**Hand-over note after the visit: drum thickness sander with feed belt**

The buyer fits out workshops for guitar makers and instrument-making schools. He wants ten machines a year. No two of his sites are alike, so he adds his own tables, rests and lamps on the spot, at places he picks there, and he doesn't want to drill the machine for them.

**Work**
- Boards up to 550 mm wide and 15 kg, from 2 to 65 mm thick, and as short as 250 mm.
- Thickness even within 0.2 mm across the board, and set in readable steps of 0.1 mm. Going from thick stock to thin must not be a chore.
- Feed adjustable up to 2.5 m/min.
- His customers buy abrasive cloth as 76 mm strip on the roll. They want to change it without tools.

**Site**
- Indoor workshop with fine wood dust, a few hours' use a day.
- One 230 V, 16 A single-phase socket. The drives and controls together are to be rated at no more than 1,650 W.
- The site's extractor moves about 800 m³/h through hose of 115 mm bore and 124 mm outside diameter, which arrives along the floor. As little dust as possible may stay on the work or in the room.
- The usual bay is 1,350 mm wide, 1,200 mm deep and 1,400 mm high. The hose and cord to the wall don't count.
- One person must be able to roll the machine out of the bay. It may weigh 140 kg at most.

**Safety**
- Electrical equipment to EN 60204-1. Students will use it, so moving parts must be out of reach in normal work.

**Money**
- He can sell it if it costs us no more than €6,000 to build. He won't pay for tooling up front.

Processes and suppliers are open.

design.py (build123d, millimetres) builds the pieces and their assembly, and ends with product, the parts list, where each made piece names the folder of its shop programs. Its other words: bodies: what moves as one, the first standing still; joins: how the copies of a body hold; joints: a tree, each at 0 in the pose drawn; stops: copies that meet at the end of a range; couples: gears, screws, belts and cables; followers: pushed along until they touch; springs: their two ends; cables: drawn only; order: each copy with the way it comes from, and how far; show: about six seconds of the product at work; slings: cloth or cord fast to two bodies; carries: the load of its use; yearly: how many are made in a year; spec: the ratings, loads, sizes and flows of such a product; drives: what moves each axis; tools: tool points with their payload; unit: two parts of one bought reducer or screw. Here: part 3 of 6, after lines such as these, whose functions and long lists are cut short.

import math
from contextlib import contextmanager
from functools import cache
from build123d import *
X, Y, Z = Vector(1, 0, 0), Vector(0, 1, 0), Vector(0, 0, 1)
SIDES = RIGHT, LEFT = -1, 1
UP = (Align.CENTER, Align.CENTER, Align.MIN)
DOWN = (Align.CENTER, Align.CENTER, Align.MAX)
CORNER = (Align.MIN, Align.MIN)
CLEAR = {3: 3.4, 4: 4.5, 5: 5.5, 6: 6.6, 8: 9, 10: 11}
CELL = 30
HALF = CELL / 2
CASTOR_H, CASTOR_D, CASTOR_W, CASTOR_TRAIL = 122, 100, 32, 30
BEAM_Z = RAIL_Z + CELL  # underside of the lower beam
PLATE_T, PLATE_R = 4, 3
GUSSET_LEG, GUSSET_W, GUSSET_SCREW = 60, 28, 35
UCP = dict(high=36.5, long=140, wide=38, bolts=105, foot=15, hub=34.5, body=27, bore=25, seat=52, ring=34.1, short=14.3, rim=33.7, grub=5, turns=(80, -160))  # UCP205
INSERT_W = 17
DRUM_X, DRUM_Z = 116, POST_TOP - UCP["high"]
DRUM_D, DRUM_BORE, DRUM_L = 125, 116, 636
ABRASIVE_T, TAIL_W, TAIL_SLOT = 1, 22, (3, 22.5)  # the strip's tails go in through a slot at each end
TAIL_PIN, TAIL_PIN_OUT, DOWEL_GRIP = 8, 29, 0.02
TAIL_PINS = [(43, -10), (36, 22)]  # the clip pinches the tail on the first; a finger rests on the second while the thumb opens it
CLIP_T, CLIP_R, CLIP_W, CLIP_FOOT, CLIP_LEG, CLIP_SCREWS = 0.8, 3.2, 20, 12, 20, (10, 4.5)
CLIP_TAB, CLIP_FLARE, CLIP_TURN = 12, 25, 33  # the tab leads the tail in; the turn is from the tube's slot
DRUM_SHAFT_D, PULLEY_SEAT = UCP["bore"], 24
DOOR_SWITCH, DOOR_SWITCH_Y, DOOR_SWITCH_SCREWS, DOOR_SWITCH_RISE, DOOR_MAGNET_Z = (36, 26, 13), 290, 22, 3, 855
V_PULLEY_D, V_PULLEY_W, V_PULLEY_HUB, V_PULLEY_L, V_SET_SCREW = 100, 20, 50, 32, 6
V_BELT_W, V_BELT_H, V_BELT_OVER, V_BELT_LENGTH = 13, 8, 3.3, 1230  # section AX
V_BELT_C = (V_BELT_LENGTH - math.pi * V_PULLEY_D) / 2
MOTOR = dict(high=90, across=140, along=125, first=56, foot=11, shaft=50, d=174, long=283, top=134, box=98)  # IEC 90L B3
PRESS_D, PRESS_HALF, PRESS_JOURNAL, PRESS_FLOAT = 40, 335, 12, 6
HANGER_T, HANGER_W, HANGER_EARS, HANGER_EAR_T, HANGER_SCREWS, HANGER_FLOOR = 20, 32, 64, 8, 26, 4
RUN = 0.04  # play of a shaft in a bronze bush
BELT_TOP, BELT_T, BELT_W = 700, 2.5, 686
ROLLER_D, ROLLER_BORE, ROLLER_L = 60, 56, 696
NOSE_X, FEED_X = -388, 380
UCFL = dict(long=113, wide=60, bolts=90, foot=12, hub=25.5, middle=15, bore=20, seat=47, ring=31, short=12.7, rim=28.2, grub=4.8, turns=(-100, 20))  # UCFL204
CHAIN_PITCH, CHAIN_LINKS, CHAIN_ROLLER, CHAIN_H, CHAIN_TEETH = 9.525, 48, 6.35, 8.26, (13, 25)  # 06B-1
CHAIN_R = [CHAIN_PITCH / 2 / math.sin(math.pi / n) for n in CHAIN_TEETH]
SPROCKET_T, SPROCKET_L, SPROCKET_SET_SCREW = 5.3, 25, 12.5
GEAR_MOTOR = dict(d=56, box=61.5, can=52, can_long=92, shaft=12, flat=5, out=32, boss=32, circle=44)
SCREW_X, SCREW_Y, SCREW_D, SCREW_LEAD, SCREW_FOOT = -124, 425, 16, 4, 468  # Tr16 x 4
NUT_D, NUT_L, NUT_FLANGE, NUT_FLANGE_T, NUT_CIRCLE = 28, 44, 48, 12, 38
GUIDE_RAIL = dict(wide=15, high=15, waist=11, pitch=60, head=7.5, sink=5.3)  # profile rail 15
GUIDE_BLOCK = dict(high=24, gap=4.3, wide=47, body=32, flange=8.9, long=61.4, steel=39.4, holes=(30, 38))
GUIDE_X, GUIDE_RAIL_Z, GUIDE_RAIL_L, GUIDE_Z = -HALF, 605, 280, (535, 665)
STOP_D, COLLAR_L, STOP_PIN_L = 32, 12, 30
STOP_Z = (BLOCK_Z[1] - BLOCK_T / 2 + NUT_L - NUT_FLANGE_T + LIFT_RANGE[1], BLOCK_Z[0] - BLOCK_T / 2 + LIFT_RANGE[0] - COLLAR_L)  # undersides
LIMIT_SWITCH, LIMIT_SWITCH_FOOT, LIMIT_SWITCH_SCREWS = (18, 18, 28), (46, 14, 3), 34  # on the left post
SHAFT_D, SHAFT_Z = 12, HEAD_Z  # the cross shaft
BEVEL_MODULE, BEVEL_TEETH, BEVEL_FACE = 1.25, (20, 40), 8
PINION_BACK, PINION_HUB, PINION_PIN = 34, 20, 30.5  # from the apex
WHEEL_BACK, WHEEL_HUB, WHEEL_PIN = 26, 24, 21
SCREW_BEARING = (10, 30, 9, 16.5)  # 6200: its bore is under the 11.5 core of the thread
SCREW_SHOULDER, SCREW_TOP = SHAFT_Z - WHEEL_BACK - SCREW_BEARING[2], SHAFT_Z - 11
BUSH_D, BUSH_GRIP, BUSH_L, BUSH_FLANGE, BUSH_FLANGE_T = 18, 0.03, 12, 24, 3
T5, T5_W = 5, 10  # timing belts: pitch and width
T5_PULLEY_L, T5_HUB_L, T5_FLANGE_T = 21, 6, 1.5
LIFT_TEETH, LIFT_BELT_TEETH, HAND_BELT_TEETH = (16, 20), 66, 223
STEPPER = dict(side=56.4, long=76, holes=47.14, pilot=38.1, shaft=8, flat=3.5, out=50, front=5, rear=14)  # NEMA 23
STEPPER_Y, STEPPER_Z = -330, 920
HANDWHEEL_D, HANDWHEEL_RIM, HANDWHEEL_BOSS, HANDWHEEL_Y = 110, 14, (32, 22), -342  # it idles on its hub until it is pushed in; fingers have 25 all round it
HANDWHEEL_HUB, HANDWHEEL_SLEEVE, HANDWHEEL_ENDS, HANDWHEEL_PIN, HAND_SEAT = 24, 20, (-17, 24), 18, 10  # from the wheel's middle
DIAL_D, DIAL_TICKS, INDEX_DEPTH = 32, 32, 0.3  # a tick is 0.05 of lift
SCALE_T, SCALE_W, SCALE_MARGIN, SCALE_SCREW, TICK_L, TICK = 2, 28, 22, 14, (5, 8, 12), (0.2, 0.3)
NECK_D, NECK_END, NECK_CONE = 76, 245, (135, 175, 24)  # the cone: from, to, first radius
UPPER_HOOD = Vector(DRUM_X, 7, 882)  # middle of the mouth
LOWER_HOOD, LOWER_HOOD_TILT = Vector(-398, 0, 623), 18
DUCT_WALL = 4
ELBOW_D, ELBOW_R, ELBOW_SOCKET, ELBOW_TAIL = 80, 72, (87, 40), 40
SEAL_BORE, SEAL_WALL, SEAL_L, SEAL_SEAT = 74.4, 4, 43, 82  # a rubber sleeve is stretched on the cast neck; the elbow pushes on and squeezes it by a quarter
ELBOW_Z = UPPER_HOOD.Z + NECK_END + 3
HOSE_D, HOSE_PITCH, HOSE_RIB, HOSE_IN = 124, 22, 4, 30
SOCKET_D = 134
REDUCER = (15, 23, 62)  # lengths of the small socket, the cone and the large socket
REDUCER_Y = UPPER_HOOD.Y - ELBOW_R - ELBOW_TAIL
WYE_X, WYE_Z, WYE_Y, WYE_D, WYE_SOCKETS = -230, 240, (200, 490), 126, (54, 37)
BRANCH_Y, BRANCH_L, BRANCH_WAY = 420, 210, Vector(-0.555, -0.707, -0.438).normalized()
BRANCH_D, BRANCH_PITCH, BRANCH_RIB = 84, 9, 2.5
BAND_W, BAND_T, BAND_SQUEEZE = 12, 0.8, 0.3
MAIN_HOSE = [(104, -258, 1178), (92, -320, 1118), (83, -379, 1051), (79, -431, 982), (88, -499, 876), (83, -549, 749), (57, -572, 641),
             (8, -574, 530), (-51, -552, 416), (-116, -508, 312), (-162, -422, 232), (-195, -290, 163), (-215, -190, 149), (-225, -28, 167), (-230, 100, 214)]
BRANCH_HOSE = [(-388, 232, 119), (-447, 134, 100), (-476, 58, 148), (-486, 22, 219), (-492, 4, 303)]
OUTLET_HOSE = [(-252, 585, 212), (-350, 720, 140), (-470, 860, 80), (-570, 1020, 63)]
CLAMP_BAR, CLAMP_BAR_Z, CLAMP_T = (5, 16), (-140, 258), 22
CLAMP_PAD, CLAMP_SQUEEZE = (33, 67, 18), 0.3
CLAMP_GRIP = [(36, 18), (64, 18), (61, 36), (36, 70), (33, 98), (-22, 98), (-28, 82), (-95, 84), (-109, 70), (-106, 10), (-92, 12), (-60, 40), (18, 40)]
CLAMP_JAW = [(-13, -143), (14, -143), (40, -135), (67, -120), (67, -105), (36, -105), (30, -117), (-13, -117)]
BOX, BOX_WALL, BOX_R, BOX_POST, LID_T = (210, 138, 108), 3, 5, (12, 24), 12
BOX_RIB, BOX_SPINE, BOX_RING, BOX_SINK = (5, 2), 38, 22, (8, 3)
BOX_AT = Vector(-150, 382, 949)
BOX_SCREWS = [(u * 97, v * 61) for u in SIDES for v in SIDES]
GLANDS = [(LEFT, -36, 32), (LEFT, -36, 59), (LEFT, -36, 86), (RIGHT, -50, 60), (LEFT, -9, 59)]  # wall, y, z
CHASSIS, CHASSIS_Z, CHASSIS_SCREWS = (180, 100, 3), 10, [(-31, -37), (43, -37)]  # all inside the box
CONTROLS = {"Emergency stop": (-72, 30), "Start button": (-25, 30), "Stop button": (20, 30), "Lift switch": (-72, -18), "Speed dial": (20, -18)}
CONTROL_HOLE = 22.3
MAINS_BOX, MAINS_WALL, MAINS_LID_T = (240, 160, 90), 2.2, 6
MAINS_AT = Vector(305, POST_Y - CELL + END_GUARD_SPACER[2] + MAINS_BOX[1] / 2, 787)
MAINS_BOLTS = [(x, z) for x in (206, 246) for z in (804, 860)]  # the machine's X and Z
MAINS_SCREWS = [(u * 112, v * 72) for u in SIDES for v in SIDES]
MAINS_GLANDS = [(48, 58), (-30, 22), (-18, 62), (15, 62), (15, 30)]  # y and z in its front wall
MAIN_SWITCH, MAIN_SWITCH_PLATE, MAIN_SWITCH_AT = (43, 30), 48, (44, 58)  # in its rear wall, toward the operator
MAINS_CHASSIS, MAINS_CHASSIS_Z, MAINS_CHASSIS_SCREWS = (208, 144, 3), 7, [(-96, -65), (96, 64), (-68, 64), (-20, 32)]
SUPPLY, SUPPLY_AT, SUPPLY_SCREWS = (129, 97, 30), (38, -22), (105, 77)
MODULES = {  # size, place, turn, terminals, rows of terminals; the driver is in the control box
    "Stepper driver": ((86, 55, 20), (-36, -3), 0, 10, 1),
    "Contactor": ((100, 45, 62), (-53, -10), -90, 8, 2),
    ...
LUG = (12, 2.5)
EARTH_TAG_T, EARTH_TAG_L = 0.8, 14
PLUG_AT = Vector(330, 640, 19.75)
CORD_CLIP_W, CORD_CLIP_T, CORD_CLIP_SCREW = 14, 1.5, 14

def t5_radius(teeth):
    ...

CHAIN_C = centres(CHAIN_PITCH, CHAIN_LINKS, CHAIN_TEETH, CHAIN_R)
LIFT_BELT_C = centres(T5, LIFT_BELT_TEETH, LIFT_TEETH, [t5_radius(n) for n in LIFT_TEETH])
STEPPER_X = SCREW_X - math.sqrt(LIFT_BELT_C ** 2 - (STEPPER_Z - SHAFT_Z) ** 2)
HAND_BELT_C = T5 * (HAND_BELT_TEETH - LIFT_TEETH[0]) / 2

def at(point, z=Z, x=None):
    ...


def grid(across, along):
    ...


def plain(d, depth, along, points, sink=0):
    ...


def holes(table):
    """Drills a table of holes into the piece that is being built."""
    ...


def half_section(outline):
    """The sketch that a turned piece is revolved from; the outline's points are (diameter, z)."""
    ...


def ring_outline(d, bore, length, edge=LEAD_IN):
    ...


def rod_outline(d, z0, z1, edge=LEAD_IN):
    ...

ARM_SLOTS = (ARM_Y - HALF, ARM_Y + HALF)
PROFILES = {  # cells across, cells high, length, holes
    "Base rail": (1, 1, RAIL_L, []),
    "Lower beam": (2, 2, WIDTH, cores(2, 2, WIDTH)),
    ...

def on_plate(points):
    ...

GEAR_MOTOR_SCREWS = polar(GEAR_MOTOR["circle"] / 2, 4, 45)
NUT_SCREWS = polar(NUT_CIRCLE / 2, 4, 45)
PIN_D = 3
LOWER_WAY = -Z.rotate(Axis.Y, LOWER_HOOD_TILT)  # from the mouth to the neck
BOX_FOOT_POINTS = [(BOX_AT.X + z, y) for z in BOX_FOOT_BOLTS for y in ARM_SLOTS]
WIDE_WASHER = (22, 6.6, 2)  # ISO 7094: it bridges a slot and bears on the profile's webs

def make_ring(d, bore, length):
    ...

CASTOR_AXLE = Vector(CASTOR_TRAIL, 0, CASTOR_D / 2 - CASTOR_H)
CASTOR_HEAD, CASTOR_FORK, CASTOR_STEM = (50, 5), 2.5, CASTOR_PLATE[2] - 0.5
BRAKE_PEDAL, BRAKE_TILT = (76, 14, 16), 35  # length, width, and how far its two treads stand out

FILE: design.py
@cache
def make_castor_fork():
    d, top, hub = CASTOR_HEAD[0], -CASTOR_HEAD[1] - 0.2, CASTOR_W + 4
    with BuildPart() as fork:
        with BuildSketch(Plane.XY.offset(top)):
            Circle(d / 2)
            Rectangle(0.8 * d, hub + 2 * CASTOR_FORK)
            Circle(6.1, mode=Mode.SUBTRACT)
        extrude(amount=-CASTOR_FORK)
        for s in SIDES:  # the legs trail back to the axle
            with BuildSketch(Plane.XZ.offset(s * (hub + CASTOR_FORK) / 2)) as leg:
                Polygon((-0.4 * d, top), (CASTOR_AXLE.X - 6, CASTOR_AXLE.Z - 11), (CASTOR_AXLE.X + 13, CASTOR_AXLE.Z - 11), (0.4 * d, top), align=None)
                fillet(leg.vertices().group_by(Axis.Y)[0], 7)
            extrude(amount=CASTOR_FORK / 2, both=True)
        with Locations(at(CASTOR_AXLE, Y)):
            Cylinder(4, hub + 8)
            with Locations(*[(0, 0, s * (hub / 2 + CASTOR_FORK + 2)) for s in SIDES]):
                Cylinder(7, 4)
        with Locations(Pos(CASTOR_AXLE - Y * (hub / 2 + CASTOR_FORK + 1)) * Rot(0, -BRAKE_TILT, 0)):  # the brake's pedal, drawn fast on the fork
            length, width, tread = BRAKE_PEDAL
            Box(length, CASTOR_FORK, width, align=(Align.CENTER, Align.MAX, Align.CENTER))
            with Locations(*[(s * (length - tread) / 2, 0, width / 2) for s in SIDES]):
                Box(tread, tread, CASTOR_FORK, align=(Align.CENTER, Align.MAX, Align.MAX))
    return fork.part


@cache
def make_castor_wheel():
    w, rim = CASTOR_W / 2, 0.74 * CASTOR_D
    half = [(8.2, w + 1.8), (18, w + 1.8), (22, w / 2), (rim - 4, w / 2), (rim, w), (CASTOR_D, w)]
    with BuildPart() as wheel:
        revolve(half_section(half + [(d, -z) for d, z in half[::-1]]), Axis.Z)
        fillet(wheel.edges().filter_by(GeomType.CIRCLE).sort_by(SortBy.RADIUS)[-2:], 7)
    return wheel.part


# ======== Bought: bearings

@cache
def make_outer_ring(bore, d, width, inner):
    return make_ring(d, inner + 0.1, width)


@cache
def make_inner_ring(bore, d, width, inner):
    return make_ring(inner, bore, width)


def insert_outer_ring(unit):
    with BuildPart() as ring:
        Sphere(unit["seat"] / 2)
        Cylinder(unit["seat"], INSERT_W, mode=Mode.INTERSECT)
        Hole(unit["rim"] / 2 + 0.05)
        with Locations((0, 0, -INSERT_W / 2), (0, 0, INSERT_W / 2)):
            Cylinder(0.2 * unit["rim"] + 0.3 * unit["seat"], 2.4, mode=Mode.SUBTRACT)  # the seals lie a little deep
    return ring.part


def insert_inner_ring(unit):
    """It stands on its short end; the two grub screws are at the long one."""
    with BuildPart() as ring:
        Cylinder(unit["rim"] / 2, unit["ring"], align=UP)
        chamfer(ring.edges().filter_by(GeomType.CIRCLE), 0.6)
        Hole(unit["bore"] / 2)
        holes([hole for turn in unit["turns"] for hole in plain(6, unit["rim"] / 2, X.rotate(Axis.Z, turn), [(0, 0, unit["ring"] - unit["grub"])])])
    return ring.part


@cache
def make_pillow_block():
    hub, high, foot = UCP["hub"], UCP["high"], UCP["foot"]
    with BuildPart() as housing:
        with BuildSketch():
            RectangleRounded(UCP["long"], UCP["wide"], 0.3 * UCP["wide"])
        extrude(amount=foot)
        fillet(housing.edges().group_by(Axis.Z)[-1], 2)
        with BuildSketch(Plane.XZ):
            with Locations((0, high)):
                Circle(hub)
            Polygon((-1.12 * hub, foot / 2), (1.12 * hub, foot / 2), (hub, high), (-hub, high), align=None)
        extrude(amount=UCP["body"] / 2, both=True)
        with Locations(Pos(0, 0, high) * Rot(0, 40, 0)):  # the grease nipple
            Cylinder(3.5, hub + 3, align=UP)
            Cylinder(2.2, hub + 7, align=UP)
        with Locations((0, 0, high)):
            Sphere(UCP["seat"] / 2 + 0.2, mode=Mode.SUBTRACT)
            Box(INSERT_W + 0.6, UCP["body"], UCP["seat"] + 0.4, align=(Align.CENTER, Align.MIN, Align.CENTER), mode=Mode.SUBTRACT)  # the insert goes in here, turned on edge
        Box(1.7 * hub, UCP["wide"] - 14, 0.6 * foot, mode=Mode.SUBTRACT)
        with BuildSketch():
            with Locations(*[(s * UCP["bolts"] / 2, 0) for s in SIDES]):
                SlotOverall(18, 13)
        extrude(amount=foot, mode=Mode.SUBTRACT)
    return housing.part


@cache
def make_pillow_outer_ring():
    return insert_outer_ring(UCP)


@cache
def make_pillow_inner_ring():
    return insert_inner_ring(UCP)


@cache
def make_flange_unit():
    ends = [(s * UCFL["bolts"] / 2, 0) for s in SIDES]
    with BuildPart() as housing:
        with BuildSketch():
            Circle(UCFL["wide"] / 2)
            with Locations(*ends):
                Circle((UCFL["long"] - UCFL["bolts"]) / 2)
            make_hull()
        extrude(amount=UCFL["foot"])
        fillet(housing.edges().group_by(Axis.Z)[-1], 1.5)
        with Locations((0, 0, UCFL["foot"])):
            Cone(UCFL["wide"] / 2 - 2, 0.46 * UCFL["wide"], UCFL["hub"] - UCFL["foot"], align=UP)
        with Locations(Pos(0, 0, (UCFL["foot"] + UCFL["hub"]) / 2 + 1) * Rot(0, 0, -50) * Rot(0, 90, 0)):  # the grease nipple
            Cylinder(3.5, UCFL["wide"] / 2 + 4, align=UP)
            Cylinder(2.2, UCFL["wide"] / 2 + 8, align=UP)
        with Locations((0, 0, UCFL["middle"])):
            Sphere(UCFL["seat"] / 2 + 0.05, mode=Mode.SUBTRACT)
        Box(UCFL["seat"] + 0.1, INSERT_W + 0.6, UCFL["middle"], align=UP, mode=Mode.SUBTRACT)
        Cylinder(0.43 * UCFL["wide"], 0.7 * UCFL["foot"], mode=Mode.SUBTRACT)
        with Locations(*ends):
            Hole(6)
    return housing.part


@cache
def make_flange_outer_ring():
    return insert_outer_ring(UCFL)


@cache
def make_flange_inner_ring():
    return insert_inner_ring(UCFL)


@cache
def make_flanged_bush():
    with BuildPart() as bush:
        low, d = BUSH_FLANGE_T - BUSH_L, BUSH_D + BUSH_GRIP
        revolve(half_section([(SHAFT_D, low), (d - 0.8, low), (d, low + 0.4), (d, 0), (BUSH_FLANGE, 0), (BUSH_FLANGE, BUSH_FLANGE_T), (SHAFT_D, BUSH_FLANGE_T)]), Axis.Z)
    return bush.part


GUIDE_RAIL_HOLES = [k * GUIDE_RAIL["pitch"] for k in range(-2, 3)]


def guide_section(play):
    wide, waist, high = GUIDE_RAIL["wide"] / 2 + play, GUIDE_RAIL["waist"] / 2 + play, GUIDE_RAIL["high"]
    half = [(wide, 0), (wide, 0.45 * high), (waist, 0.58 * high), (waist, 0.68 * high), (wide, 0.8 * high), (wide, high + play)]
    with BuildSketch(Plane.YZ) as section:
        Polygon(*half, *[(-u, v) for u, v in half[::-1]], align=None)
    return section.sketch


@cache
def make_guide_rail():
    with BuildPart() as rail:
        extrude(guide_section(0), amount=GUIDE_RAIL_L / 2, both=True)
        with Locations(*[(x, 0, GUIDE_RAIL["high"]) for x in GUIDE_RAIL_HOLES]):
            CounterBoreHole(CLEAR[4] / 2, GUIDE_RAIL["head"] / 2, GUIDE_RAIL["sink"])
    return rail.part


@cache
def make_guide_carriage():
    g = GUIDE_BLOCK
    with BuildPart() as carriage:  # its preloaded balls, which leave no play, are left off
        with Locations((0, 0, g["gap"])):
            Box(g["long"], g["body"], g["high"] - g["gap"] - 0.5, align=UP)
        with Locations((0, 0, g["high"])):
            Box(g["steel"], g["wide"], g["flange"], align=DOWN)
        extrude(guide_section(0.05), amount=g["long"], both=True, mode=Mode.SUBTRACT)
        holes(plain(5, g["flange"], -Z, [(x, y, g["high"]) for x, y in grid(*g["holes"])]))
    return carriage.part


# ======== Bought: motors

MOTOR_FINS = (-24, 70 - MOTOR["long"])  # along the shaft, from its shoulder; +y is up
MOTOR_BOX_Z = MOTOR_FINS[0] - 61
MOTOR_ENTRY, MOTOR_ENTRY_DEPTH = Vector(MOTOR["box"] / 2 + 3, 106, MOTOR_BOX_Z), 20


def make_drum_motor():
    d, (front, back) = MOTOR["d"], MOTOR_FINS
    feet_z = -MOTOR["first"] - MOTOR["along"] / 2
    with BuildPart() as housing:
        with BuildSketch(Plane.XY.offset(front)):
            Circle(0.44 * d)
            with PolarLocations(0.45 * d, 36):
                Rectangle(0.1 * d, 3)
        extrude(amount=back - front)
        revolve(half_section([(0, front - 20), (0.96 * d, front - 20), (0.96 * d, front), (0.92 * d, front + 15), (70, front + 15), (70, -1), (0, -1)]), Axis.Z)  # end shield
        for s in SIDES:
            with Locations((s * (MOTOR["across"] / 2 - 5), -MOTOR["high"], feet_z)):
                Box(38, MOTOR["foot"], MOTOR["along"] + 30, align=(Align.CENTER, Align.MIN, Align.CENTER))
                with Locations((-s * 13, 0, 0)):
                    Box(12, 46, MOTOR["along"] + 30, align=(Align.CENTER, Align.MIN, Align.CENTER))
        holes(plain(10, MOTOR["foot"], Y, [(u, -MOTOR["high"], feet_z + v) for u, v in grid(MOTOR["across"], MOTOR["along"])]))
        with Locations((0, MOTOR["top"], MOTOR_BOX_Z)):  # box for terminals and capacitor, and its lid
            Box(MOTOR["box"], 64, MOTOR["box"], align=(Align.CENTER, Align.MAX, Align.CENTER))
            Box(MOTOR["box"] + 4, 8, MOTOR["box"] + 4, align=(Align.CENTER, Align.MAX, Align.CENTER))
        with Locations(at(MOTOR_ENTRY, X)):
            Cylinder(12, 6, align=DOWN)
            Cylinder(8, MOTOR_ENTRY_DEPTH, align=DOWN, mode=Mode.SUBTRACT)
        Hole(PULLEY_SEAT / 2 + 0.1)
        with Locations((0, 0, (front + back) / 2)):
            Cylinder(40.5, 102, mode=Mode.SUBTRACT)  # the rotor's room
    return housing.part


def make_drum_motor_cowl():
    d, end = MOTOR["d"], -MOTOR["long"]
    with BuildPart() as cowl:
        revolve(half_section([(0, end), (d - 16, end), (d, end + 8), (d, MOTOR_FINS[1]), (d - 6, MOTOR_FINS[1]), (d - 6, end + 9), (d - 20, end + 2), (0, end + 2)]), Axis.Z)
        with BuildSketch(Plane.XY.offset(end)):
            for r in (66, 55, 44, 33, 22):
                Circle(r)
                Circle(r - 6, mode=Mode.SUBTRACT)
            with PolarLocations(0, 3):
                Rectangle(d, 7, mode=Mode.SUBTRACT)
        extrude(amount=3, mode=Mode.SUBTRACT)  # air grille
    return cowl.part


def make_drum_motor_rotor():
    with BuildPart() as rotor:
        revolve(half_section(rod_outline(PULLEY_SEAT, 17 - MOTOR["long"], MOTOR["shaft"], 1)), Axis.Z)
        with Locations((0, PULLEY_SEAT / 2 + 3, MOTOR["shaft"] / 2)):
            Box(8, 7, 40, align=(Align.CENTER, Align.MAX, Align.CENTER))  # key
        with Locations((0, 0, sum(MOTOR_FINS) / 2)):
            Cylinder(40, 100)
        with Locations((0, 0, 35 - MOTOR["long"])):  # fan
            Cylinder(17, 28)
            with PolarLocations(38, 7):
                Box(48, 3, 28)
    return rotor.part


def make_feed_gearbox():
    m = GEAR_MOTOR
    with BuildPart() as box:
        revolve(half_section([*rod_outline(m["d"], -m["box"], 0)[:5], (m["boss"], 0), (m["boss"], 4), (m["shaft"] + 0.2, 4), (m["shaft"] + 0.2, -10), (0, -10)]), Axis.Z)
        holes(plain(5, 10, -Z, [(x, y, 0) for x, y in GEAR_MOTOR_SCREWS]))
    return box.part


FEED_TERMINALS = [Vector(s * 17, 0, -GEAR_MOTOR["box"] - GEAR_MOTOR["can_long"] - 6) for s in SIDES]


def make_feed_motor():
    m = GEAR_MOTOR
    end = -m["box"] - m["can_long"]
    with BuildPart() as motor:
        revolve(half_section([(0, end - 2), (16, end - 2), (16, end), (m["can"] - 3, end), (m["can"], end + 1.5), (m["can"], -m["box"]), (0, -m["box"])]), Axis.Z)
        with Locations(*FEED_TERMINALS):
            Box(0.5, 4.8, 7, align=UP)
    return motor.part


def flatted_shaft(d, z0, z1, flat, length):
    with BuildPart() as shaft:
        revolve(half_section(rod_outline(d, z0, z1)), Axis.Z)
        with Locations((flat, 0, z1)):
            Box(d, d, length, align=(Align.MIN, Align.CENTER, Align.MAX), mode=Mode.SUBTRACT)
    return shaft.part


def make_feed_motor_shaft():
    return flatted_shaft(GEAR_MOTOR["shaft"], -9.9, GEAR_MOTOR["out"], GEAR_MOTOR["flat"], 25)


def stepper_outline():
    with BuildSketch() as outline:
        Rectangle(STEPPER["side"], STEPPER["side"])
        chamfer(outline.vertices(), 4)
    return outline.sketch


def make_lift_motor():
    m = STEPPER
    with BuildPart() as motor:
        extrude(stepper_outline(), amount=m["long"], dir=-Z)
        with BuildSketch(Plane.XY.offset(-m["front"])):  # room for the screws
            with PolarLocations(m["holes"] / math.sqrt(2) + 5, 4, 45):
                SlotCenterToCenter(10, 9.6)
        extrude(amount=-m["long"], mode=Mode.SUBTRACT)
        with BuildSketch(Plane.XY.offset(-16), Plane.XY.offset(m["rear"] - m["long"] + 1)):  # seams of the end caps
            Rectangle(m["side"] + 2, m["side"] + 2)
            Rectangle(m["side"] - 2, m["side"] - 2, mode=Mode.SUBTRACT)
        extrude(amount=-1, mode=Mode.SUBTRACT)
        Cylinder(m["pilot"] / 2, 1.6, align=UP)
        with BuildSketch(Plane.XY.offset(-m["long"])):  # cover on the rear cap
            RectangleRounded(38, 38, 6)
        extrude(amount=-3)
        holes(plain(5.1, m["front"], -Z, [(x, y, 0) for x, y in grid(m["holes"], m["holes"])]) + plain(m["shaft"] + 0.2, 12, -Z, [(0, 0, 2)]))
    return motor.part


def make_lift_motor_shaft():
    return flatted_shaft(STEPPER["shaft"], -9.9, STEPPER["out"], STEPPER["flat"], 45)


# ======== Bought: belts, pulleys, chain, gears, lift screws

def loop(r1, r2, c):
    """The outline round two circles, c apart along x."""
    a = math.asin((r1 - r2) / c)
    p, q = (r1 * math.sin(a), r1 * math.cos(a)), (c + r2 * math.sin(a), r2 * math.cos(a))
    with BuildSketch() as outline:
        with BuildLine():
            Line(q, p)
            ThreePointArc(p, (-r1, 0), (p[0], -p[1]))
            Line((p[0], -p[1]), (q[0], -q[1]))
            ThreePointArc((q[0], -q[1]), (c + r2, 0), q)
        make_face()
    return outline.sketch


def on_loop(s, radii, c, pitches, h=0):
    """The point s pitches along a belt or chain, clockwise from the top of its first wheel, and h outside the pitch line; pitches: the pitch and each wheel's teeth."""
    (r1, r2), (pitch, n1, n2) = radii, pitches
    a = math.asin((r1 - r2) / c)
    run, wrap = c * math.cos(a) / pitch, n2 * (0.5 - a / math.pi)
    if s < run:
        return Vector(math.sin(a), math.cos(a)) * (r1 + h) + Vector(math.cos(a), -math.sin(a)) * s * pitch
    if s < run + wrap:
        return Vector(c, 0) + Vector(0, r2 + h).rotate(Axis.Z, -math.degrees(a) - (s - run) * 360 / n2)
    if s < 2 * run + wrap:
        return Vector(c, 0) + Vector(math.sin(a), -math.cos(a)) * (r2 + h) - Vector(math.cos(a), math.sin(a)) * (s - run - wrap) * pitch
    return Vector(0, -r1 - h).rotate(Axis.Z, math.degrees(a) - (s - 2 * run - wrap) * 360 / n1)


def make_feed_belt():
    r, c = ROLLER_D / 2, FEED_X - NOSE_X
    with BuildPart() as belt:  # its flush lace, which opens so that a belt is changed in place, is left off
        extrude(loop(r + BELT_T, r + BELT_T, c) - loop(r, r, c), amount=BELT_W / 2, both=True)
    return belt.part


V_FLANK = math.tan(math.radians(20))

def make_v_belt():
    r = V_PULLEY_D / 2
    low, inner = V_BELT_W / 2 - V_BELT_H * V_FLANK, r + V_BELT_OVER - V_BELT_H
    with BuildPart() as belt:  # its cogs are left off
        with BuildSketch(Plane.YZ):
            Polygon((inner, -low), (r + V_BELT_OVER, -V_BELT_W / 2), (r + V_BELT_OVER, V_BELT_W / 2), (inner, low), align=None)
        sweep(path=loop(r, r, V_BELT_C).wire())
    return belt.part


@cache
def make_v_pulley():
    d, middle, depth = V_PULLEY_D + 2 * V_BELT_OVER, V_PULLEY_L - V_PULLEY_W / 2, 13
    rim, floor = V_PULLEY_L - V_PULLEY_W, V_BELT_W / 2 - depth * V_FLANK
    with BuildPart() as pulley:
        revolve(half_section([(PULLEY_SEAT + 0.8, 0), (V_PULLEY_HUB, 0), (V_PULLEY_HUB, rim + 5), (d - 34, rim + 5), (d - 32, rim), (d, rim), (d, middle - V_BELT_W / 2), (d - 2 * depth, middle - floor),
                              (d - 2 * depth, middle + floor), (d, middle + V_BELT_W / 2), (d, V_PULLEY_L), (PULLEY_SEAT, V_PULLEY_L), (PULLEY_SEAT, 0.4)]), Axis.Z)
        Box(PULLEY_SEAT / 2 + 3.3, 8, V_PULLEY_L, align=(Align.MIN, Align.CENTER, Align.MIN), mode=Mode.SUBTRACT)
        holes(plain(6, V_PULLEY_HUB / 2, X, [(0, 0, V_SET_SCREW)]))
    return pulley.part


CHAIN_PINS = [on_loop(s, CHAIN_R, CHAIN_C, (CHAIN_PITCH, *CHAIN_TEETH)) for s in range(CHAIN_LINKS)]


def make_chain():
    links = [Pos((p + q) / 2) * Rot(0, 0, math.degrees(math.atan2(q.Y - p.Y, q.X - p.X))) for p, q in zip(CHAIN_PINS, CHAIN_PINS[1:] + CHAIN_PINS[:1])]
    with BuildPart() as chain:
        for first, z, t in ((0, 3.56, 1.4), (1, 4.9, 1.05)):  # inner and outer plates
            with BuildSketch(Plane.XY.offset(z), Plane.XY.offset(-z)):
                with Locations(*links[first::2]):
                    SlotCenterToCenter(CHAIN_PITCH, CHAIN_H)
            extrude(amount=t / 2, both=True)
        with Locations(*CHAIN_PINS):
            Cylinder(CHAIN_ROLLER / 2, 6)
            Cylinder(1.64, 13.5)
    return chain.part


def sprocket(teeth, hub, bore, key):
    """A gap and the set screw point along +x, the hub along +z."""
    r, seat, t = CHAIN_PITCH / 2 / math.sin(math.pi / teeth), 0.51 * CHAIN_ROLLER, SPROCKET_T / 2
    with BuildPart() as wheel:
        revolve(half_section([(bore, -t), (2 * r - 5, -t), (2 * r + 4, 1.2 - t), (2 * r + 4, t - 1.2), (2 * r - 5, t), (hub, t), (hub, SPROCKET_L - t), (bore, SPROCKET_L - t)]), Axis.Z)
        with BuildSketch():
            with PolarLocations(r, teeth):
                Circle(seat)
                Polygon((-0.5 * seat, -0.86 * seat), (3, -1.65 * seat), (3, 1.65 * seat), (-0.5 * seat, 0.86 * seat), align=None)
        extrude(amount=t, both=True, mode=Mode.SUBTRACT)
        if key:
            Box(bore / 2 + 2.8, key, 3 * SPROCKET_L, align=(Align.MIN, Align.CENTER, Align.CENTER), mode=Mode.SUBTRACT)
        holes(plain(6, hub / 2, X, [(0, 0, SPROCKET_SET_SCREW)]))
    return wheel.part


SPROCKET_HUBS = (28, 44)


def make_motor_sprocket():
    return sprocket(CHAIN_TEETH[0], SPROCKET_HUBS[0], GEAR_MOTOR["shaft"], 0)


def make_roller_sprocket():
    return sprocket(CHAIN_TEETH[1], SPROCKET_HUBS[1], UCFL["bore"], 6)


T5_HUBS = {16: 18, 20: 23}


@cache
def make_timing_pulley(teeth, bore):
    """The hub's end lies on z = 0; a groove and the set screw point along +x."""
    d, face = 2 * t5_radius(teeth) - 1, (T5_HUB_L + T5_FLANGE_T, T5_PULLEY_L - T5_FLANGE_T)
    with BuildPart() as pulley:
        revolve(half_section([(bore + 0.8, 0), (T5_HUBS[teeth], 0), (T5_HUBS[teeth], T5_HUB_L), (d + 4.5, T5_HUB_L), (d + 4.5, face[0]), (d, face[0]), (d, face[1]), (d + 4.5, face[1]),
                              (d + 4.5, T5_PULLEY_L), (bore, T5_PULLEY_L), (bore, 0.4)]), Axis.Z)
        with BuildSketch(Plane.XY.offset(face[0])):
            with PolarLocations(d / 2, teeth):
                Polygon((0.3, 1.7), (-1.95, 0.9), (-1.95, -0.9), (0.3, -1.7), align=None)
        extrude(amount=face[1] - face[0], mode=Mode.SUBTRACT)
        holes(plain(4, T5_HUBS[teeth] / 2, X, [(0, 0, T5_HUB_L / 2)]))
    return pulley.part


def timing_loop(wheels, count, c, toward):
    """A T5 belt with a tooth in the first pulley's groove that points toward that angle: its pitch line, its phase, and the angle of a groove of the second pulley."""
    radii = [t5_radius(n) for n in wheels]
    line = lambda s, h=0: on_loop(s % count, radii, c, (T5, *wheels), h)
    angle = lambda v: math.degrees(math.atan2(v.Y, v.X))
    phase = (angle(line(count - 2)) - toward) * wheels[0] / 360 % 1
    groove, step = angle(line(math.ceil(c / T5) + 2 + phase) - Vector(c, 0)), 360 / wheels[1]
    return dict(radii=radii, c=c, count=count, line=line, phase=phase, groove=groove + round((toward - groove) / step) * step)


LIFT_BELT_WAY = Vector(SCREW_X - STEPPER_X, 0, SHAFT_Z - STEPPER_Z).normalized()
LIFT_BELT_UP = -90 + math.degrees(math.atan2(LIFT_BELT_WAY.Z, LIFT_BELT_WAY.X))
LIFT_LOOP = timing_loop(LIFT_TEETH, LIFT_BELT_TEETH, LIFT_BELT_C, LIFT_BELT_UP)
HAND_LOOP = timing_loop((LIFT_TEETH[0],) * 2, HAND_BELT_TEETH, HAND_BELT_C, -90)


def timing_belt(b):
    tooth = [(-0.265, -0.5), (-0.178, -1.7), (0.178, -1.7), (0.265, -0.5)]  # in pitches along, and from the pitch line
    with BuildPart() as belt:
        with BuildSketch():
            add(loop(b["radii"][0] + 0.5, b["radii"][1] + 0.5, b["c"]))
            Polygon(*[b["line"](k + b["phase"] + u, h) for k in range(b["count"]) for u, h in tooth][::-1], align=None, mode=Mode.SUBTRACT)
        extrude(amount=T5_W / 2, both=True)
    return belt.part


def make_lift_belt():
    return timing_belt(LIFT_LOOP)


def make_handwheel_belt():
    return timing_belt(HAND_LOOP)


def bevel_gear(teeth, mate, bore, back, hub, pin, first_gap):
    """Straight bevel gear with its apex at the origin and its hub toward -z."""
    m, cone, pressure = BEVEL_MODULE, math.atan2(teeth, mate), math.radians(20)
    reach = m * math.hypot(teeth, mate) / 2
    along, out, inner = Vector(math.sin(cone), 0, -math.cos(cone)), Vector(math.cos(cone), 0, math.sin(cone)), 1 - BEVEL_FACE / reach
    virtual = reach * math.tan(cone)
    involute = lambda a: math.tan(a) - a
    flank = []
    for h in (-1.25, -0.6, 0, 0.6, 1.3):
        r = virtual + h * m
        a = (math.pi * m / 4 + 0.06) / virtual - involute(pressure) + involute(math.acos(min(1, virtual * math.cos(pressure) / r)))
        flank.append(along * reach + out * (r * math.cos(a) - virtual) + Y * r * math.sin(a))
    gap = flank + [Vector(p.X, -p.Y, p.Z) for p in flank[::-1]]
    heel = lambda h, k=1: (2 * k * (along * reach + out * h * m).X, k * (along * reach + out * h * m).Z)
    with BuildPart() as gear:
        revolve(half_section([(bore, -back), (bore + 5, -back), (bore + 5, 0.5 - back), (hub, 0.5 - back), (hub, heel(-2)[1] - 0.5), heel(-2), heel(1), heel(1, inner), heel(-1.6, inner),
                              (bore, heel(-1.6, inner)[1])]), Axis.Z)
        with PolarLocations(0, teeth, first_gap):
            add(Solid.make_loft([Wire.make_polygon([p * k for p in gap]) for k in (inner - 0.05, 1.05)], ruled=True), mode=Mode.SUBTRACT)
        holes(plain(PIN_D, 2 * hub, Y, [(0, -hub, -pin)]))
    return gear.part


@cache
def make_bevel_pinion():
    return bevel_gear(*BEVEL_TEETH, SHAFT_D, PINION_BACK, PINION_HUB, PINION_PIN, 180 / BEVEL_TEETH[0])


@cache
def make_bevel_wheel():
    return bevel_gear(*BEVEL_TEETH[::-1], SCREW_BEARING[0], WHEEL_BACK, WHEEL_HUB, WHEEL_PIN, 0)


@cache
def make_lift_screw():
    shoulder, journal = SCREW_SHOULDER - SCREW_FOOT, SCREW_BEARING[0]
    with BuildPart() as screw:
        revolve(half_section([*rod_outline(SCREW_D, 0, shoulder, 1)[:3], (SCREW_D, shoulder), (journal, shoulder), *rod_outline(journal, 0, SCREW_TOP - SCREW_FOOT)[3:]]), Axis.Z)
        holes(plain(PIN_D, SCREW_D, X, [(-SCREW_D / 2, 0, z - SCREW_FOOT) for z in (SHAFT_Z - WHEEL_PIN, *[z + COLLAR_L / 2 for z in STOP_Z])]))
    return screw.part


@cache
def make_lift_nut():
    top = NUT_L - NUT_FLANGE_T
    with BuildPart() as nut:
        revolve(half_section([(SCREW_D + 0.2, -NUT_FLANGE_T), (NUT_FLANGE, -NUT_FLANGE_T), (NUT_FLANGE, 0), (NUT_D - RUN, 0), *rod_outline(NUT_D - RUN, 0, top)[3:5], (SCREW_D + 0.2, top)]), Axis.Z)
        holes(plain(CLEAR[5], NUT_FLANGE_T, -Z, [(x, y, 0) for x, y in NUT_SCREWS]))
    return nut.part


def make_handwheel():
    r = (HANDWHEEL_D - HANDWHEEL_RIM) / 2
    with BuildPart() as wheel:
        Torus(r, HANDWHEEL_RIM / 2)
        with PolarLocations(r / 2, 3, 60):
            Box(r, 10, 7)
        Cylinder(HANDWHEEL_BOSS[0] / 2, HANDWHEEL_BOSS[1])
        Hole(HANDWHEEL_SLEEVE / 2 + 0.05)
    return wheel.part


def make_handwheel_hub():
    (outer, inner), seat = HANDWHEEL_ENDS, HANDWHEEL_BOSS[1] / 2 + 0.2
    with BuildPart() as hub:  # the teeth that the wheel is pushed into, and the spring that parts them, are left off
        revolve(half_section(ring_outline(HANDWHEEL_HUB, HAND_SEAT, inner - outer)).moved(Pos(0, 0, outer)), Axis.Z)
        revolve(half_section([(HANDWHEEL_SLEEVE, -seat), (HANDWHEEL_HUB, -seat), (HANDWHEEL_HUB, seat), (HANDWHEEL_SLEEVE, seat)]), Axis.Z, mode=Mode.SUBTRACT)
        holes(plain(PIN_D, 2 * HANDWHEEL_HUB, X, [(-HANDWHEEL_HUB, 0, HANDWHEEL_PIN)]))
    return hub.part


def make_lift_dial():
    with BuildPart() as dial:
        revolve(half_section(ring_outline(DIAL_D, SHAFT_D, COLLAR_L)), Axis.Z)
        with PolarLocations(DIAL_D / 2, DIAL_TICKS):
            Box(2 * TICK[1], TICK[0], COLLAR_L / 2, mode=Mode.SUBTRACT)
        holes(plain(5, DIAL_D / 2, X, [(0, 0, COLLAR_L / 2)]))
    return dial.part


# ======== Bought: rollers and abrasive

@cache
def make_pressure_roller():
    half = [(PRESS_D, PRESS_HALF - 2), (PRESS_D - 4, PRESS_HALF), (PRESS_JOURNAL - RUN, PRESS_HALF), *rod_outline(PRESS_JOURNAL - RUN, 0, ARM_SLOTS[0] + HANGER_T / 2)[3:]]
    with BuildPart() as roller:
        revolve(half_section([(d, -z) for d, z in half[::-1]] + half), Axis.Z)
    return roller.part


def make_abrasive():
    bend, slot = (TAIL_PIN + ABRASIVE_T) / 2, X.rotate(Axis.Z, -CLIP_TURN)
    knee = Vector(TAIL_PINS[0]) + Vector(bend, bend)
    with BuildPart() as wrap:  # the seam of the wound strip is left off
        Cylinder(DRUM_D / 2 + ABRASIVE_T, DRUM_L)
        Hole(DRUM_D / 2)
        for s in SIDES:  # each tail goes through its slot, round its pin and along the clip
            with BuildSketch(Plane(at((0, 0, s * DRUM_L / 2), Z * s, X) * Rot(0, 0, CLIP_TURN))):
                with BuildLine():
                    FilletPolyline(slot * (DRUM_D + ABRASIVE_T) / 2, slot * (knee.X / slot.X), knee, knee - X * (bend + CLIP_W / 2), radius=bend)
                trace(line_width=ABRASIVE_T)
            extrude(amount=TAIL_W, dir=-Z * s)
    return wrap.part


# ======== Bought: ducts

ELBOW_END = REDUCER_Y - UPPER_HOOD.Y


def make_neck_seal():
    return make_ring(SEAL_BORE + 2 * SEAL_WALL, SEAL_BORE, SEAL_L)


def make_elbow():
    socket, depth = ELBOW_SOCKET
    with BuildPart() as elbow:
        with BuildLine(Plane.YZ) as path:
            RadiusArc((0, 0), (-ELBOW_R, ELBOW_R), -ELBOW_R)
            Line((-ELBOW_R, ELBOW_R), (ELBOW_END, ELBOW_R))
        with BuildSketch():
            Circle(ELBOW_D / 2)
            Circle(ELBOW_D / 2 - DUCT_WALL, mode=Mode.SUBTRACT)
        sweep(path=path.wire())
        revolve(half_section([(SEAL_SEAT, -depth), (socket, -depth), (socket, -2), (socket - 4, 0), (ELBOW_D - 2 * DUCT_WALL, 0), (ELBOW_D - 2 * DUCT_WALL, -3), (SEAL_SEAT, -3)]), Axis.Z)
    return elbow.part


def make_reducer():
    small, cone, large = REDUCER
    bore = ELBOW_D + 0.2
    with BuildPart() as reducer:
        revolve(half_section([(bore, -small), (ELBOW_SOCKET[0], -small), (ELBOW_SOCKET[0], 0), (SOCKET_D, cone), (SOCKET_D, cone + large), (HOSE_D + 0.2, cone + large), (HOSE_D + 0.2, cone + large - HOSE_IN),
                              (HOSE_D - 6, cone + large - HOSE_IN), (HOSE_D - 6, cone), (bore - 8, 0), (bore, 0)]), Axis.Z)
    return reducer.part


def make_wye():
    """Along z from its inlet; the branch leans toward +x."""
    length, (first, second) = WYE_Y[1] - WYE_Y[0], WYE_SOCKETS
    branch = at((0, 0, BRANCH_Y - WYE_Y[0]), (math.sqrt(1 - BRANCH_WAY.Y ** 2), 0, BRANCH_WAY.Y))
    with BuildPart() as wye:
        revolve(half_section([(0, 0), (SOCKET_D, 0), (SOCKET_D, first - 3), (WYE_D, first), (WYE_D, length - second), (SOCKET_D, length - second + 3), (SOCKET_D, length), (0, length)]), Axis.Z)
        with Locations(branch):
            Cylinder(NECK_D / 2, BRANCH_L, align=UP)
            Cylinder(NECK_D / 2 - DUCT_WALL, BRANCH_L, align=UP, mode=Mode.SUBTRACT)
        Hole(WYE_D / 2 - DUCT_WALL)
        with Locations((0, 0, HOSE_IN / 2), (0, 0, length - HOSE_IN / 2)):
            Cylinder(HOSE_D / 2 + 0.1, HOSE_IN, mode=Mode.SUBTRACT)
    return wye.part


def band(d):
    """A hose clip about z, with its screw housing toward +y."""
    with BuildPart() as clip:
        Cylinder(d / 2 + BAND_T, BAND_W)
        with Locations(at((0, d / 2 + 4, 0), X)):
            Cylinder(4.5, 20)
            Cylinder(3, 30)
        Hole(d / 2)
    return clip.part


CLIP_BOSS = WYE_Z - BEAM_Z


@cache
def make_duct_clip():
    with BuildPart() as clip:
        add(band(WYE_D))
        with Locations((CLIP_BOSS, 0, 0)):
            Box(CLIP_BOSS - WYE_D / 2 + 2, 16, BAND_W, align=(Align.MAX, Align.CENTER, Align.CENTER))
        Hole(WYE_D / 2)
        holes(plain(6, 10, -X, [(CLIP_BOSS, 0, 0)]))
    return clip.part


@cache
def make_hose_clip():
    return band(BRANCH_D - 2 * BAND_SQUEEZE)


def hose(start, way, points, end, last, d, pitch, rib, cuffs):
    """A ribbed hose that leaves start that way, passes the points and reaches end heading last; cuffs: its plain, straight ends."""
    path = Spline(*[Vector(p) - start for p in (start + way * cuffs[0], *points, end - last * cuffs[1])], tangents=(way, last), tangent_scalars=(1, 1))
    count, side = round(path.length / pitch), way.cross(X)
    wave = [(0, 0), (0.16, 0), (0.42, rib), (0.74, rib)] if pitch > 15 else [(0, 0), (0.5, rib)]  # the ribs are rings, not a helix
    stations = [(Vector(), way, 0), *[(path @ ((k + u) / count), path % ((k + u) / count), sunk) for k in range(count) for u, sunk in wave], (path @ 1, last, 0), (end - start, last, 0)]
    planes = []
    for point, heading, _ in stations:
        side = (side - heading * side.dot(heading)).normalized()
        planes.append(Plane(origin=point, z_dir=heading, x_dir=side))
    outer = [Wire.make_circle(d / 2 - sunk, plane) for plane, (_, _, sunk) in zip(planes, stations)]
    inner = [Wire.make_circle(d / 2 - rib - 1.5, plane) for plane in [planes[0], *planes[1:-2:len(wave)], *planes[-2:]]]
    with BuildPart() as tube:
        skins = [Face.make_surface_from_curves(a.edge(), b.edge()) for rings in (outer, inner) for a, b in zip(rings, rings[1:])]
        add(Solid(Shell(skins + [Face(outer[k], [inner[k]]) for k in (0, -1)])).fix())
    return tube.part


MAIN_HOSE_AT = Vector(DRUM_X, REDUCER_Y - sum(REDUCER[1:]) + HOSE_IN, ELBOW_Z + ELBOW_R)
BRANCH_HOSE_AT = Vector(WYE_X, BRANCH_Y, WYE_Z) + BRANCH_WAY * (BRANCH_L - HOSE_IN)
BRANCH_HOSE_END = LOWER_HOOD + LOWER_WAY * (NECK_END - HOSE_IN)
OUTLET_HOSE_AT = Vector(WYE_X, WYE_Y[1] - HOSE_IN, WYE_Z)


def make_main_hose():
    return hose(MAIN_HOSE_AT, -Y, MAIN_HOSE, Vector(WYE_X, WYE_Y[0] + HOSE_IN, WYE_Z), Y, HOSE_D, HOSE_PITCH, HOSE_RIB, (HOSE_IN + 1, HOSE_IN + 1))


def make_branch_hose():
    return hose(BRANCH_HOSE_AT, BRANCH_WAY, BRANCH_HOSE, BRANCH_HOSE_END, -LOWER_WAY, BRANCH_D, BRANCH_PITCH, BRANCH_RIB, (HOSE_IN + 1, HOSE_IN + 1))


def make_outlet_hose():
    last = (Vector(OUTLET_HOSE[-1]) - Vector(*OUTLET_HOSE[-2][:2], OUTLET_HOSE[-1][2])).normalized()
    return hose(OUTLET_HOSE_AT, Y, OUTLET_HOSE[:-1], Vector(OUTLET_HOSE[-1]), last, HOSE_D, HOSE_PITCH, HOSE_RIB, (HOSE_IN + 1, 10))


# ======== Bought: bar clamp

def make_bar_clamp():
    with BuildPart() as clamp:
        with BuildSketch(Plane.YZ) as side:
            Polygon(*CLAMP_GRIP, align=None)
            Polygon(*CLAMP_JAW, align=None)
            fillet(side.vertices(), 4)
        extrude(amount=CLAMP_T / 2, both=True)
        fillet(clamp.edges().group_by(Axis.X)[0] + clamp.edges().group_by(Axis.X)[-1], 3)
        with BuildSketch(Plane.YZ):  # between handle and trigger
            Polygon((-30, 60), (-112, 42), (-112, 50), align=None)
        extrude(amount=CLAMP_T, both=True, mode=Mode.SUBTRACT)
        with BuildSketch(Plane.XY.offset(CLAMP_BAR_Z[0])):
            RectangleRounded(*CLAMP_BAR, 1.5)
        extrude(amount=CLAMP_BAR_Z[1] - CLAMP_BAR_Z[0])
    return clamp.part


def make_clamp_pad():
    y0, y1, high = CLAMP_PAD
    with BuildPart() as pad:
        with Locations((0, (y0 + y1) / 2, -CLAMP_SQUEEZE)):
            Box(CLAMP_T + 6, y1 - y0, high + CLAMP_SQUEEZE, align=UP)
        fillet(pad.edges().filter_by(Axis.Z), 4)
    return pad.part


# ======== Bought: electrics

def tray(size, high, wall, corners):
    """Half an enclosure, open toward +z, with a post for a screw in each corner; the gasket in its rim is left off"""
    with BuildPart() as half:
        with BuildSketch():
            RectangleRounded(*size[:2], BOX_R)
        extrude(amount=high)
        with BuildSketch(Plane.XY.offset(wall)):
            RectangleRounded(size[0] - 2 * wall, size[1] - 2 * wall, BOX_R - wall)
        extrude(amount=high, mode=Mode.SUBTRACT)
        with Locations(*[(x, y, high) for x, y in corners]):
            Box(BOX_POST[0], BOX_POST[0], min(BOX_POST[1], high - wall), align=DOWN)
    return half.part


GLAND_HOLE, LID_THREAD, BOSS_D, BOSS_THREAD = 16.2, 12, 12, 6
GLAND_PLACES = [at((side * BOX[0] / 2, y, z), X * side, Y) for side, y, z in GLANDS]
MAINS_GLAND_PLACES = [at((-MAINS_BOX[0] / 2, y, z), -X, Y) for y, z in MAINS_GLANDS]
MAIN_SWITCH_PLACE = at((MAINS_BOX[0] / 2, *MAIN_SWITCH_AT), X, Y)
MAINS_RIM = MAINS_BOX[2] - MAINS_LID_T


def make_control_box():
    with BuildPart() as box:
        with Locations(at((0, 0, BOX[2]), -Z, X)):
            add(tray(BOX, BOX[2] - LID_T, BOX_WALL, BOX_SCREWS))
        with Locations(*GLAND_PLACES):
            Hole(GLAND_HOLE / 2, BOX_WALL)
        holes(plain(4, LID_THREAD, Z, [(x, y, LID_T) for x, y in BOX_SCREWS]) + plain(CONTROL_HOLE, BOX_WALL, -Z, [(x, y, BOX[2]) for x, y in CONTROLS.values()])
              + plain(CLEAR[5], BOX_WALL, Y, [(y - BOX_AT.Y, -BOX[1] / 2, x - BOX_AT.X) for x, y in BOX_FOOT_POINTS]))
    return box.part


def make_box_lid():
    rib, high = BOX_RIB
    with BuildPart() as lid:
        with Locations((0, 0, high)):
            add(tray(BOX, LID_T - high, BOX_WALL, BOX_SCREWS))
        with BuildSketch():  # a rim, a ring on a spine, and a rib from the spine's ends to each corner
            RectangleRounded(*BOX[:2], BOX_R)
            RectangleRounded(BOX[0] - 2 * BOX_WALL, BOX[1] - 2 * BOX_WALL, BOX_R - BOX_WALL, mode=Mode.SUBTRACT)
            SlotCenterToCenter(2 * BOX_SPINE, rib)
            for x, y in BOX_SCREWS:
                SlotCenterPoint(((x + math.copysign(BOX_SPINE, x)) / 2, y / 2), (x, y), rib)
            with Locations(*BOX_SCREWS):
                Rectangle(BOX_POST[0], BOX_POST[0])
            Circle(BOX_RING / 2)
            Circle(BOX_RING / 2 - BOX_WALL, mode=Mode.SUBTRACT)
        extrude(amount=high)
        with Locations(*[(x, s * y, CHASSIS_Z) for x, y in CHASSIS_SCREWS for s in SIDES]):
            Cylinder(BOSS_D / 2, CHASSIS_Z - high, align=DOWN)
        holes(plain(CLEAR[4], LID_T, Z, on_plate(BOX_SCREWS + CHASSIS_SCREWS)) + plain(*BOX_SINK, Z, on_plate(BOX_SCREWS)))
    return lid.part


def make_mains_box():
    with BuildPart() as box:
        add(tray(MAINS_BOX, MAINS_RIM, MAINS_WALL, MAINS_SCREWS))
        with Locations(*[(x, y, MAINS_CHASSIS_Z) for x, y in MAINS_CHASSIS_SCREWS]):
            Cylinder(BOSS_D / 2, MAINS_CHASSIS_Z, align=DOWN)
            Hole(2, BOSS_THREAD)
        with Locations(*MAINS_GLAND_PLACES):
            Hole(GLAND_HOLE / 2, MAINS_WALL)
        with Locations(MAIN_SWITCH_PLACE):
            Hole(CONTROL_HOLE / 2, MAINS_WALL)
        holes(plain(4, LID_THREAD, -Z, [(x, y, MAINS_RIM) for x, y in MAINS_SCREWS]) + plain(CLEAR[6], MAINS_WALL, Y, [(x - MAINS_AT.X, -MAINS_BOX[1] / 2, z - MAINS_AT.Z) for x, z in MAINS_BOLTS]))
    return box.part


def make_mains_box_lid():
    with BuildPart() as lid:
        add(tray(MAINS_BOX, MAINS_LID_T, MAINS_WALL, MAINS_SCREWS))
        holes(plain(CLEAR[4], MAINS_LID_T, Z, on_plate(MAINS_SCREWS)))
    return lid.part


SUPPLY_TERMINALS = [Vector(SUPPLY[0] / 2 - 8, 9.5 * k - 40.5, 19.5) for k in range(7)]  # L, N, earth, two minus, two plus


def make_power_supply():
    length, width, high = SUPPLY
    with BuildPart() as supply:
        Box(length, width, high, align=UP)
        with Locations((length / 2, 0, SUPPLY_TERMINALS[0].Z - 2.5)):
            Box(34, width, high, align=UP, mode=Mode.SUBTRACT)
        with Locations(*SUPPLY_TERMINALS):
            Cylinder(3.3, 2.5, align=DOWN)
        with Locations((-8.5, 0, high)):
            with GridLocations(12, 12, 8, 7):
                Box(7, 7, 2, mode=Mode.SUBTRACT)  # vents
        holes(plain(3, 2.5, Z, [(x, y, 0) for x, y in grid(*SUPPLY_SCREWS)]))  # its sheet lets a screw enter 2 deep, no more
    return supply.part


TERMINAL_DEPTH = 3


def spread(span, count):
    return [(k + 0.5) * span / count - span / 2 for k in range(count)]


def module_terminals(name):
    """One row lies along the case; two lie across its ends."""
    (length, width, high), _, _, count, rows = MODULES[name]
    points = [(x, 0) for x in spread(length, count)] if rows == 1 else [(s * (length / 2 - 6), y) for s in SIDES for y in spread(width, count // rows)]
    return [Vector(x, y, high - TERMINAL_DEPTH) for x, y in points]


def module(name):
    """A case with a lug at each end and terminals on top."""
    length, width, high = MODULES[name][0]
    with BuildPart() as case:
        Box(length + 2 * LUG[0] - 3, min(width, 14), LUG[1], align=UP)
        Box(length, width, high, align=UP)
        with Locations(*module_terminals(name)):
            Cylinder(3.5, TERMINAL_DEPTH, align=UP, mode=Mode.SUBTRACT)
        holes(plain(CLEAR[3], LUG[1], Z, [(s * (length + LUG[0]) / 2, 0, 0) for s in SIDES]))
    return case.part


def make_stepper_driver():
    return module("Stepper driver")


def make_contactor():
    return module("Contactor")


def make_motor_fuses():
    return module("Motor fuses")


def make_supply_fuses():
    return module("Supply fuses")


def make_earth_bar():
    return module("Earth bar")


def make_current_transformer():
    _, width, high = MODULES["Current transformer"][0]
    with BuildPart() as coil:
        add(module("Current transformer"))
        holes(plain(9, width, Y, [(0, -width / 2, high / 2)]))
    return coil.part


LOCK_WASHER_T, EARTH_WASHER = 0.5, (12, 4.3, 1)


@cache
def make_lock_washer():
    with BuildPart() as washer:
        with BuildSketch():
            Circle(4)
            Circle(2.15, mode=Mode.SUBTRACT)
            with PolarLocations(4, 8):
                Rectangle(1.6, 1, mode=Mode.SUBTRACT)
        extrude(amount=LOCK_WASHER_T)
    return washer.part


@cache
def make_earth_tag():
    with BuildPart() as tag:
        with BuildSketch():
            Circle(4)
            Rectangle(4, EARTH_TAG_L, align=(Align.CENTER, Align.MAX))
            Circle(2.15, mode=Mode.SUBTRACT)
        extrude(amount=EARTH_TAG_T)
        with Locations((0, -EARTH_TAG_L, 0)):
            Box(4, 7, 4, align=(Align.CENTER, Align.MIN, Align.MIN))
    return tag.part


BEZEL = (29.5, 11)
BARREL = (22, 14)


def operator(head):
    """The front of a 22 mm control: a bezel on z = 0, its threaded barrel below, and the head's half outline above. Its sealing washer is drawn as part of the bezel"""
    with BuildPart() as front:
        revolve(half_section([(0, -BARREL[1]), (BARREL[0], -BARREL[1]), (BARREL[0], 0), (BEZEL[0], 0), (BEZEL[0], BEZEL[1] - 1), (BEZEL[0] - 2, BEZEL[1]), *head]), Axis.Z)
    return front.part


def make_emergency_stop():
    return operator([(20, BEZEL[1]), (20, 20), (40, 20), (40, 30), (34, 35), (20, 38), (0, 39)])


@cache
def make_push_button():
    return operator([(23, BEZEL[1]), (22, BEZEL[1] + 1), (0, BEZEL[1] + 1)])


def make_lift_switch():
    with BuildPart() as switch:
        add(operator([(0, BEZEL[1])]))
        with BuildSketch(Plane.XY.offset(BEZEL[1])):
            SlotOverall(27, 7)
        extrude(amount=14)
    return switch.part


def make_speed_dial():
    return operator([(22, BEZEL[1]), (20, 25), (0, 25)])


CONTACT_DEPTH = 44
CONTACT_TERMINALS = {len(points): [Vector(x, y, 2 - CONTACT_DEPTH) for x, y in points] for points in ([(0, -14), (0, 14)], [(x, 14) for x in spread(20, 3)], grid(10, 28))}
BLOCKS = dict(zip(CONTROLS, (("Break block", 2), ("Make block", 2), ("Break block", 2), ("Double make block", 4), ("Potentiometer", 3))))  # what is behind each control, and its terminals


@cache
def make_contact_block(terminals):
    with BuildPart() as block:
        with Locations((0, 0, -BOX_WALL)):
            Cylinder(14.5, BARREL[1] - BOX_WALL + 2, align=DOWN)
            Hole(BARREL[0] / 2, BARREL[1] - BOX_WALL + 1)
        with Locations((0, 0, -CONTACT_DEPTH)):
            Box(20, 38, CONTACT_DEPTH - BARREL[1] - 2, align=UP)
        with Locations(*CONTACT_TERMINALS[terminals]):
            Cylinder(2.8, 2, align=DOWN, mode=Mode.SUBTRACT)
    return block.part


MAIN_TERMINALS = [Vector(x, y, 2 - MAINS_WALL - MAIN_SWITCH[1]) for y, x in grid(20, 16)]  # two out, two in


def make_main_switch():
    with BuildPart() as switch:
        add(operator([(0, BEZEL[1])]))
        with BuildSketch():
            RectangleRounded(MAIN_SWITCH_PLATE, MAIN_SWITCH_PLATE, 4)
        extrude(amount=6)
        with BuildSketch(Plane.XY.offset(BEZEL[1])):
            SlotOverall(MAIN_SWITCH[0], 10)
        extrude(amount=16)
    return switch.part


def make_main_switch_body():
    with BuildPart() as body:
        with Locations((0, 0, -MAINS_WALL)):
            Cylinder(MAIN_SWITCH[0] / 2, MAIN_SWITCH[1], align=DOWN)
            Hole(BARREL[0] / 2, BARREL[1] - MAINS_WALL + 1)
        with Locations(*MAIN_TERMINALS):
            Cylinder(3.5, 2, align=DOWN, mode=Mode.SUBTRACT)
    return body.part


@cache
def make_limit_switch():
    """It senses with its top face, and its lead leaves toward +y."""
    with BuildPart() as switch:
        Box(*LIMIT_SWITCH_FOOT, align=UP)
        Box(*LIMIT_SWITCH, align=UP)
        holes(plain(CLEAR[4], LIMIT_SWITCH_FOOT[2], Z, [(s * LIMIT_SWITCH_SCREWS / 2, 0, 0) for s in SIDES]))
    return switch.part


@cache
def make_door_sensor():
    """The switch and its magnet have the same case."""
    with BuildPart() as case:
        with BuildSketch():
            with Locations((0, DOOR_SWITCH_RISE)):
                RectangleRounded(*DOOR_SWITCH[:2], 2)
            with GridLocations(DOOR_SWITCH_SCREWS, 0, 2, 1):
                Circle(CLEAR[4] / 2, mode=Mode.SUBTRACT)
        extrude(amount=DOOR_SWITCH[2])
    return case.part


@cache
def make_gland():
    with BuildPart() as gland:
        revolve(half_section([(10, -8), (16, -8), (16, 0), (15.2, 3.5), (15.2, 5.5), (21.2, 5.5), (21.2, 19), (15.2, 25), (10, 25)]), Axis.Z)
        with BuildSketch():
            RegularPolygon(9.5, 6, major_radius=False)
            Circle(5, mode=Mode.SUBTRACT)
        extrude(amount=3.5)
    return gland.part


@cache
def make_cord_clip(d):
    """A P-clip on z = 0: the cord runs along y, and the screw stands toward +x."""
    r = d / 2 + CORD_CLIP_T
    with BuildPart() as clip:
        with BuildSketch(Plane.XZ):
            Rectangle(CORD_CLIP_SCREW + CORD_CLIP_W / 2, 2 * CORD_CLIP_T, align=CORNER)
            with Locations((0, r)):
                Circle(r)
                Circle(d / 2, mode=Mode.SUBTRACT)
        extrude(amount=CORD_CLIP_W / 2, both=True)
        holes(plain(CLEAR[6], 2 * CORD_CLIP_T, Z, [(CORD_CLIP_SCREW, 0, 0)]))
    return clip.part


PLUG_L_OVER = 53


def make_mains_plug():
    d = 2 * PLUG_AT.Z
    with BuildPart() as plug:
        revolve(half_section([(0, 0), (36.8, 0), (36.8, 17.5), (d, 17.5), (d, 24), (22, 46), (14, 46), (13, PLUG_L_OVER), (0, PLUG_L_OVER)]), Axis.Z)
        with GridLocations(19, 0, 2, 1):
            Cylinder(2.4, 19, align=DOWN)
    return plug.part


# ======== Where each copy goes, on which body, and in what order

AT, BODIES, JOINS, GROUPS, ORDER = {}, {"frame": []}, [], [], []
BENCH = [(ORDER, "frame")]  # the steps being listed, and the body that new copies belong to
SLOTTED = {}  # each profile's step, so that its nuts can be slid in beforehand
SCREWS = {}


def copy(piece, place, body=None):
    AT.setdefault(piece, []).append(place)
    name = f"{piece}-{len(AT[piece])}"
    BODIES.setdefault(body or BENCH[-1][1], []).append(name)
    return name


def xyz(v):
    return [round(c, 4) for c in Vector(v)]


def step(names, way=None, travel=0, **how):
    entry = {"put": names, **({"from": xyz(Vector(way).normalized()), "travel": travel} if way else {}), **how}
    BENCH[-1][0].append(entry)
    return entry


def put(piece, place, way=None, travel=0, body=None, **how):
    name = copy(piece, place, body)
    step([name], way, travel, **how)
    return name


def join(a, b, how):
    JOINS.append([a, b, how])


@contextmanager
def group(name, way=None, travel=0, body=None, **how):
    BENCH.append(([], body or BENCH[-1][1]))
    yield
    GROUPS.append({"group": name, "steps": BENCH.pop()[0]})
    step(["@" + name], way, travel, **how)


@contextmanager
def on(body):
    BENCH.append((BENCH[-1][0], body))
    yield
    BENCH.pop()


def bar(piece, start, along, x, way=None, travel=0):
    name = copy(piece, at(start, along, x))
    SLOTTED[name] = dict(step=step([name], way, travel), along=along, length=PROFILES[piece][2], nuts=[])
    return name


def screws(kind, d, length, points, way, body=None, travel=0):
    """Screws whose heads bear at these points and face that way; a wide screw is a cap screw on a wide washer."""
    if kind == "Wide":
        step([copy("Wide washer", at(p, way), body) for p in points], way, 10)
        return screws("Cap", d, length, [Vector(p) + way * WIDE_WASHER[2] for p in points], way, body)
    piece = f"{kind} screw M{d}x{length}"
    SCREWS[piece] = kind, d, length
    step([copy(piece, at(p, way), body) for p in points], way, travel or length + 3)

def bolts(host, points, way, grip, length, kind="Button", d=6):
    """Screws through so much grip into nuts in the slots of a profile, at these points of its face."""
    slotted = SLOTTED[host]
    if not slotted["nuts"]:
        GROUPS.insert(0, {"group": host + " with nuts", "steps": [{"put": [host]}, {"put": slotted["nuts"], "from": xyz(slotted["along"]), "travel": round(slotted["length"]) + CELL}]})
        slotted["step"]["put"] = ["@" + host + " with nuts"]
    slotted["nuts"] += [copy(f"Slot nut M{d}", at(p, way, slotted["along"])) for p in points]
    screws(kind, d, length, [Vector(p) + way * grip for p in points], way)


def set_screw(d, length, place, z, radius, body=None):
    """Its tip bears at that radius on the +x side of place."""
    head = place * at((radius + length, 0, z), X)
    put(f"Set screw M{d}x{length}", head, Plane(head).z_dir, length + 10, body)


def corner(piece, point, u, on_u, v, on_v):
    """An angle or gusset between a profile's face that runs along u and another's that runs along v."""
    point, reach = Vector(point), HALF if piece == "Angle" else GUSSET_SCREW
    put(piece, at(point, u.cross(v), u), u + v, 20)
    bolts(on_u, [point + u * reach], v, PLATE_T, 12)
    bolts(on_v, [point + v * reach], u, PLATE_T, 12)
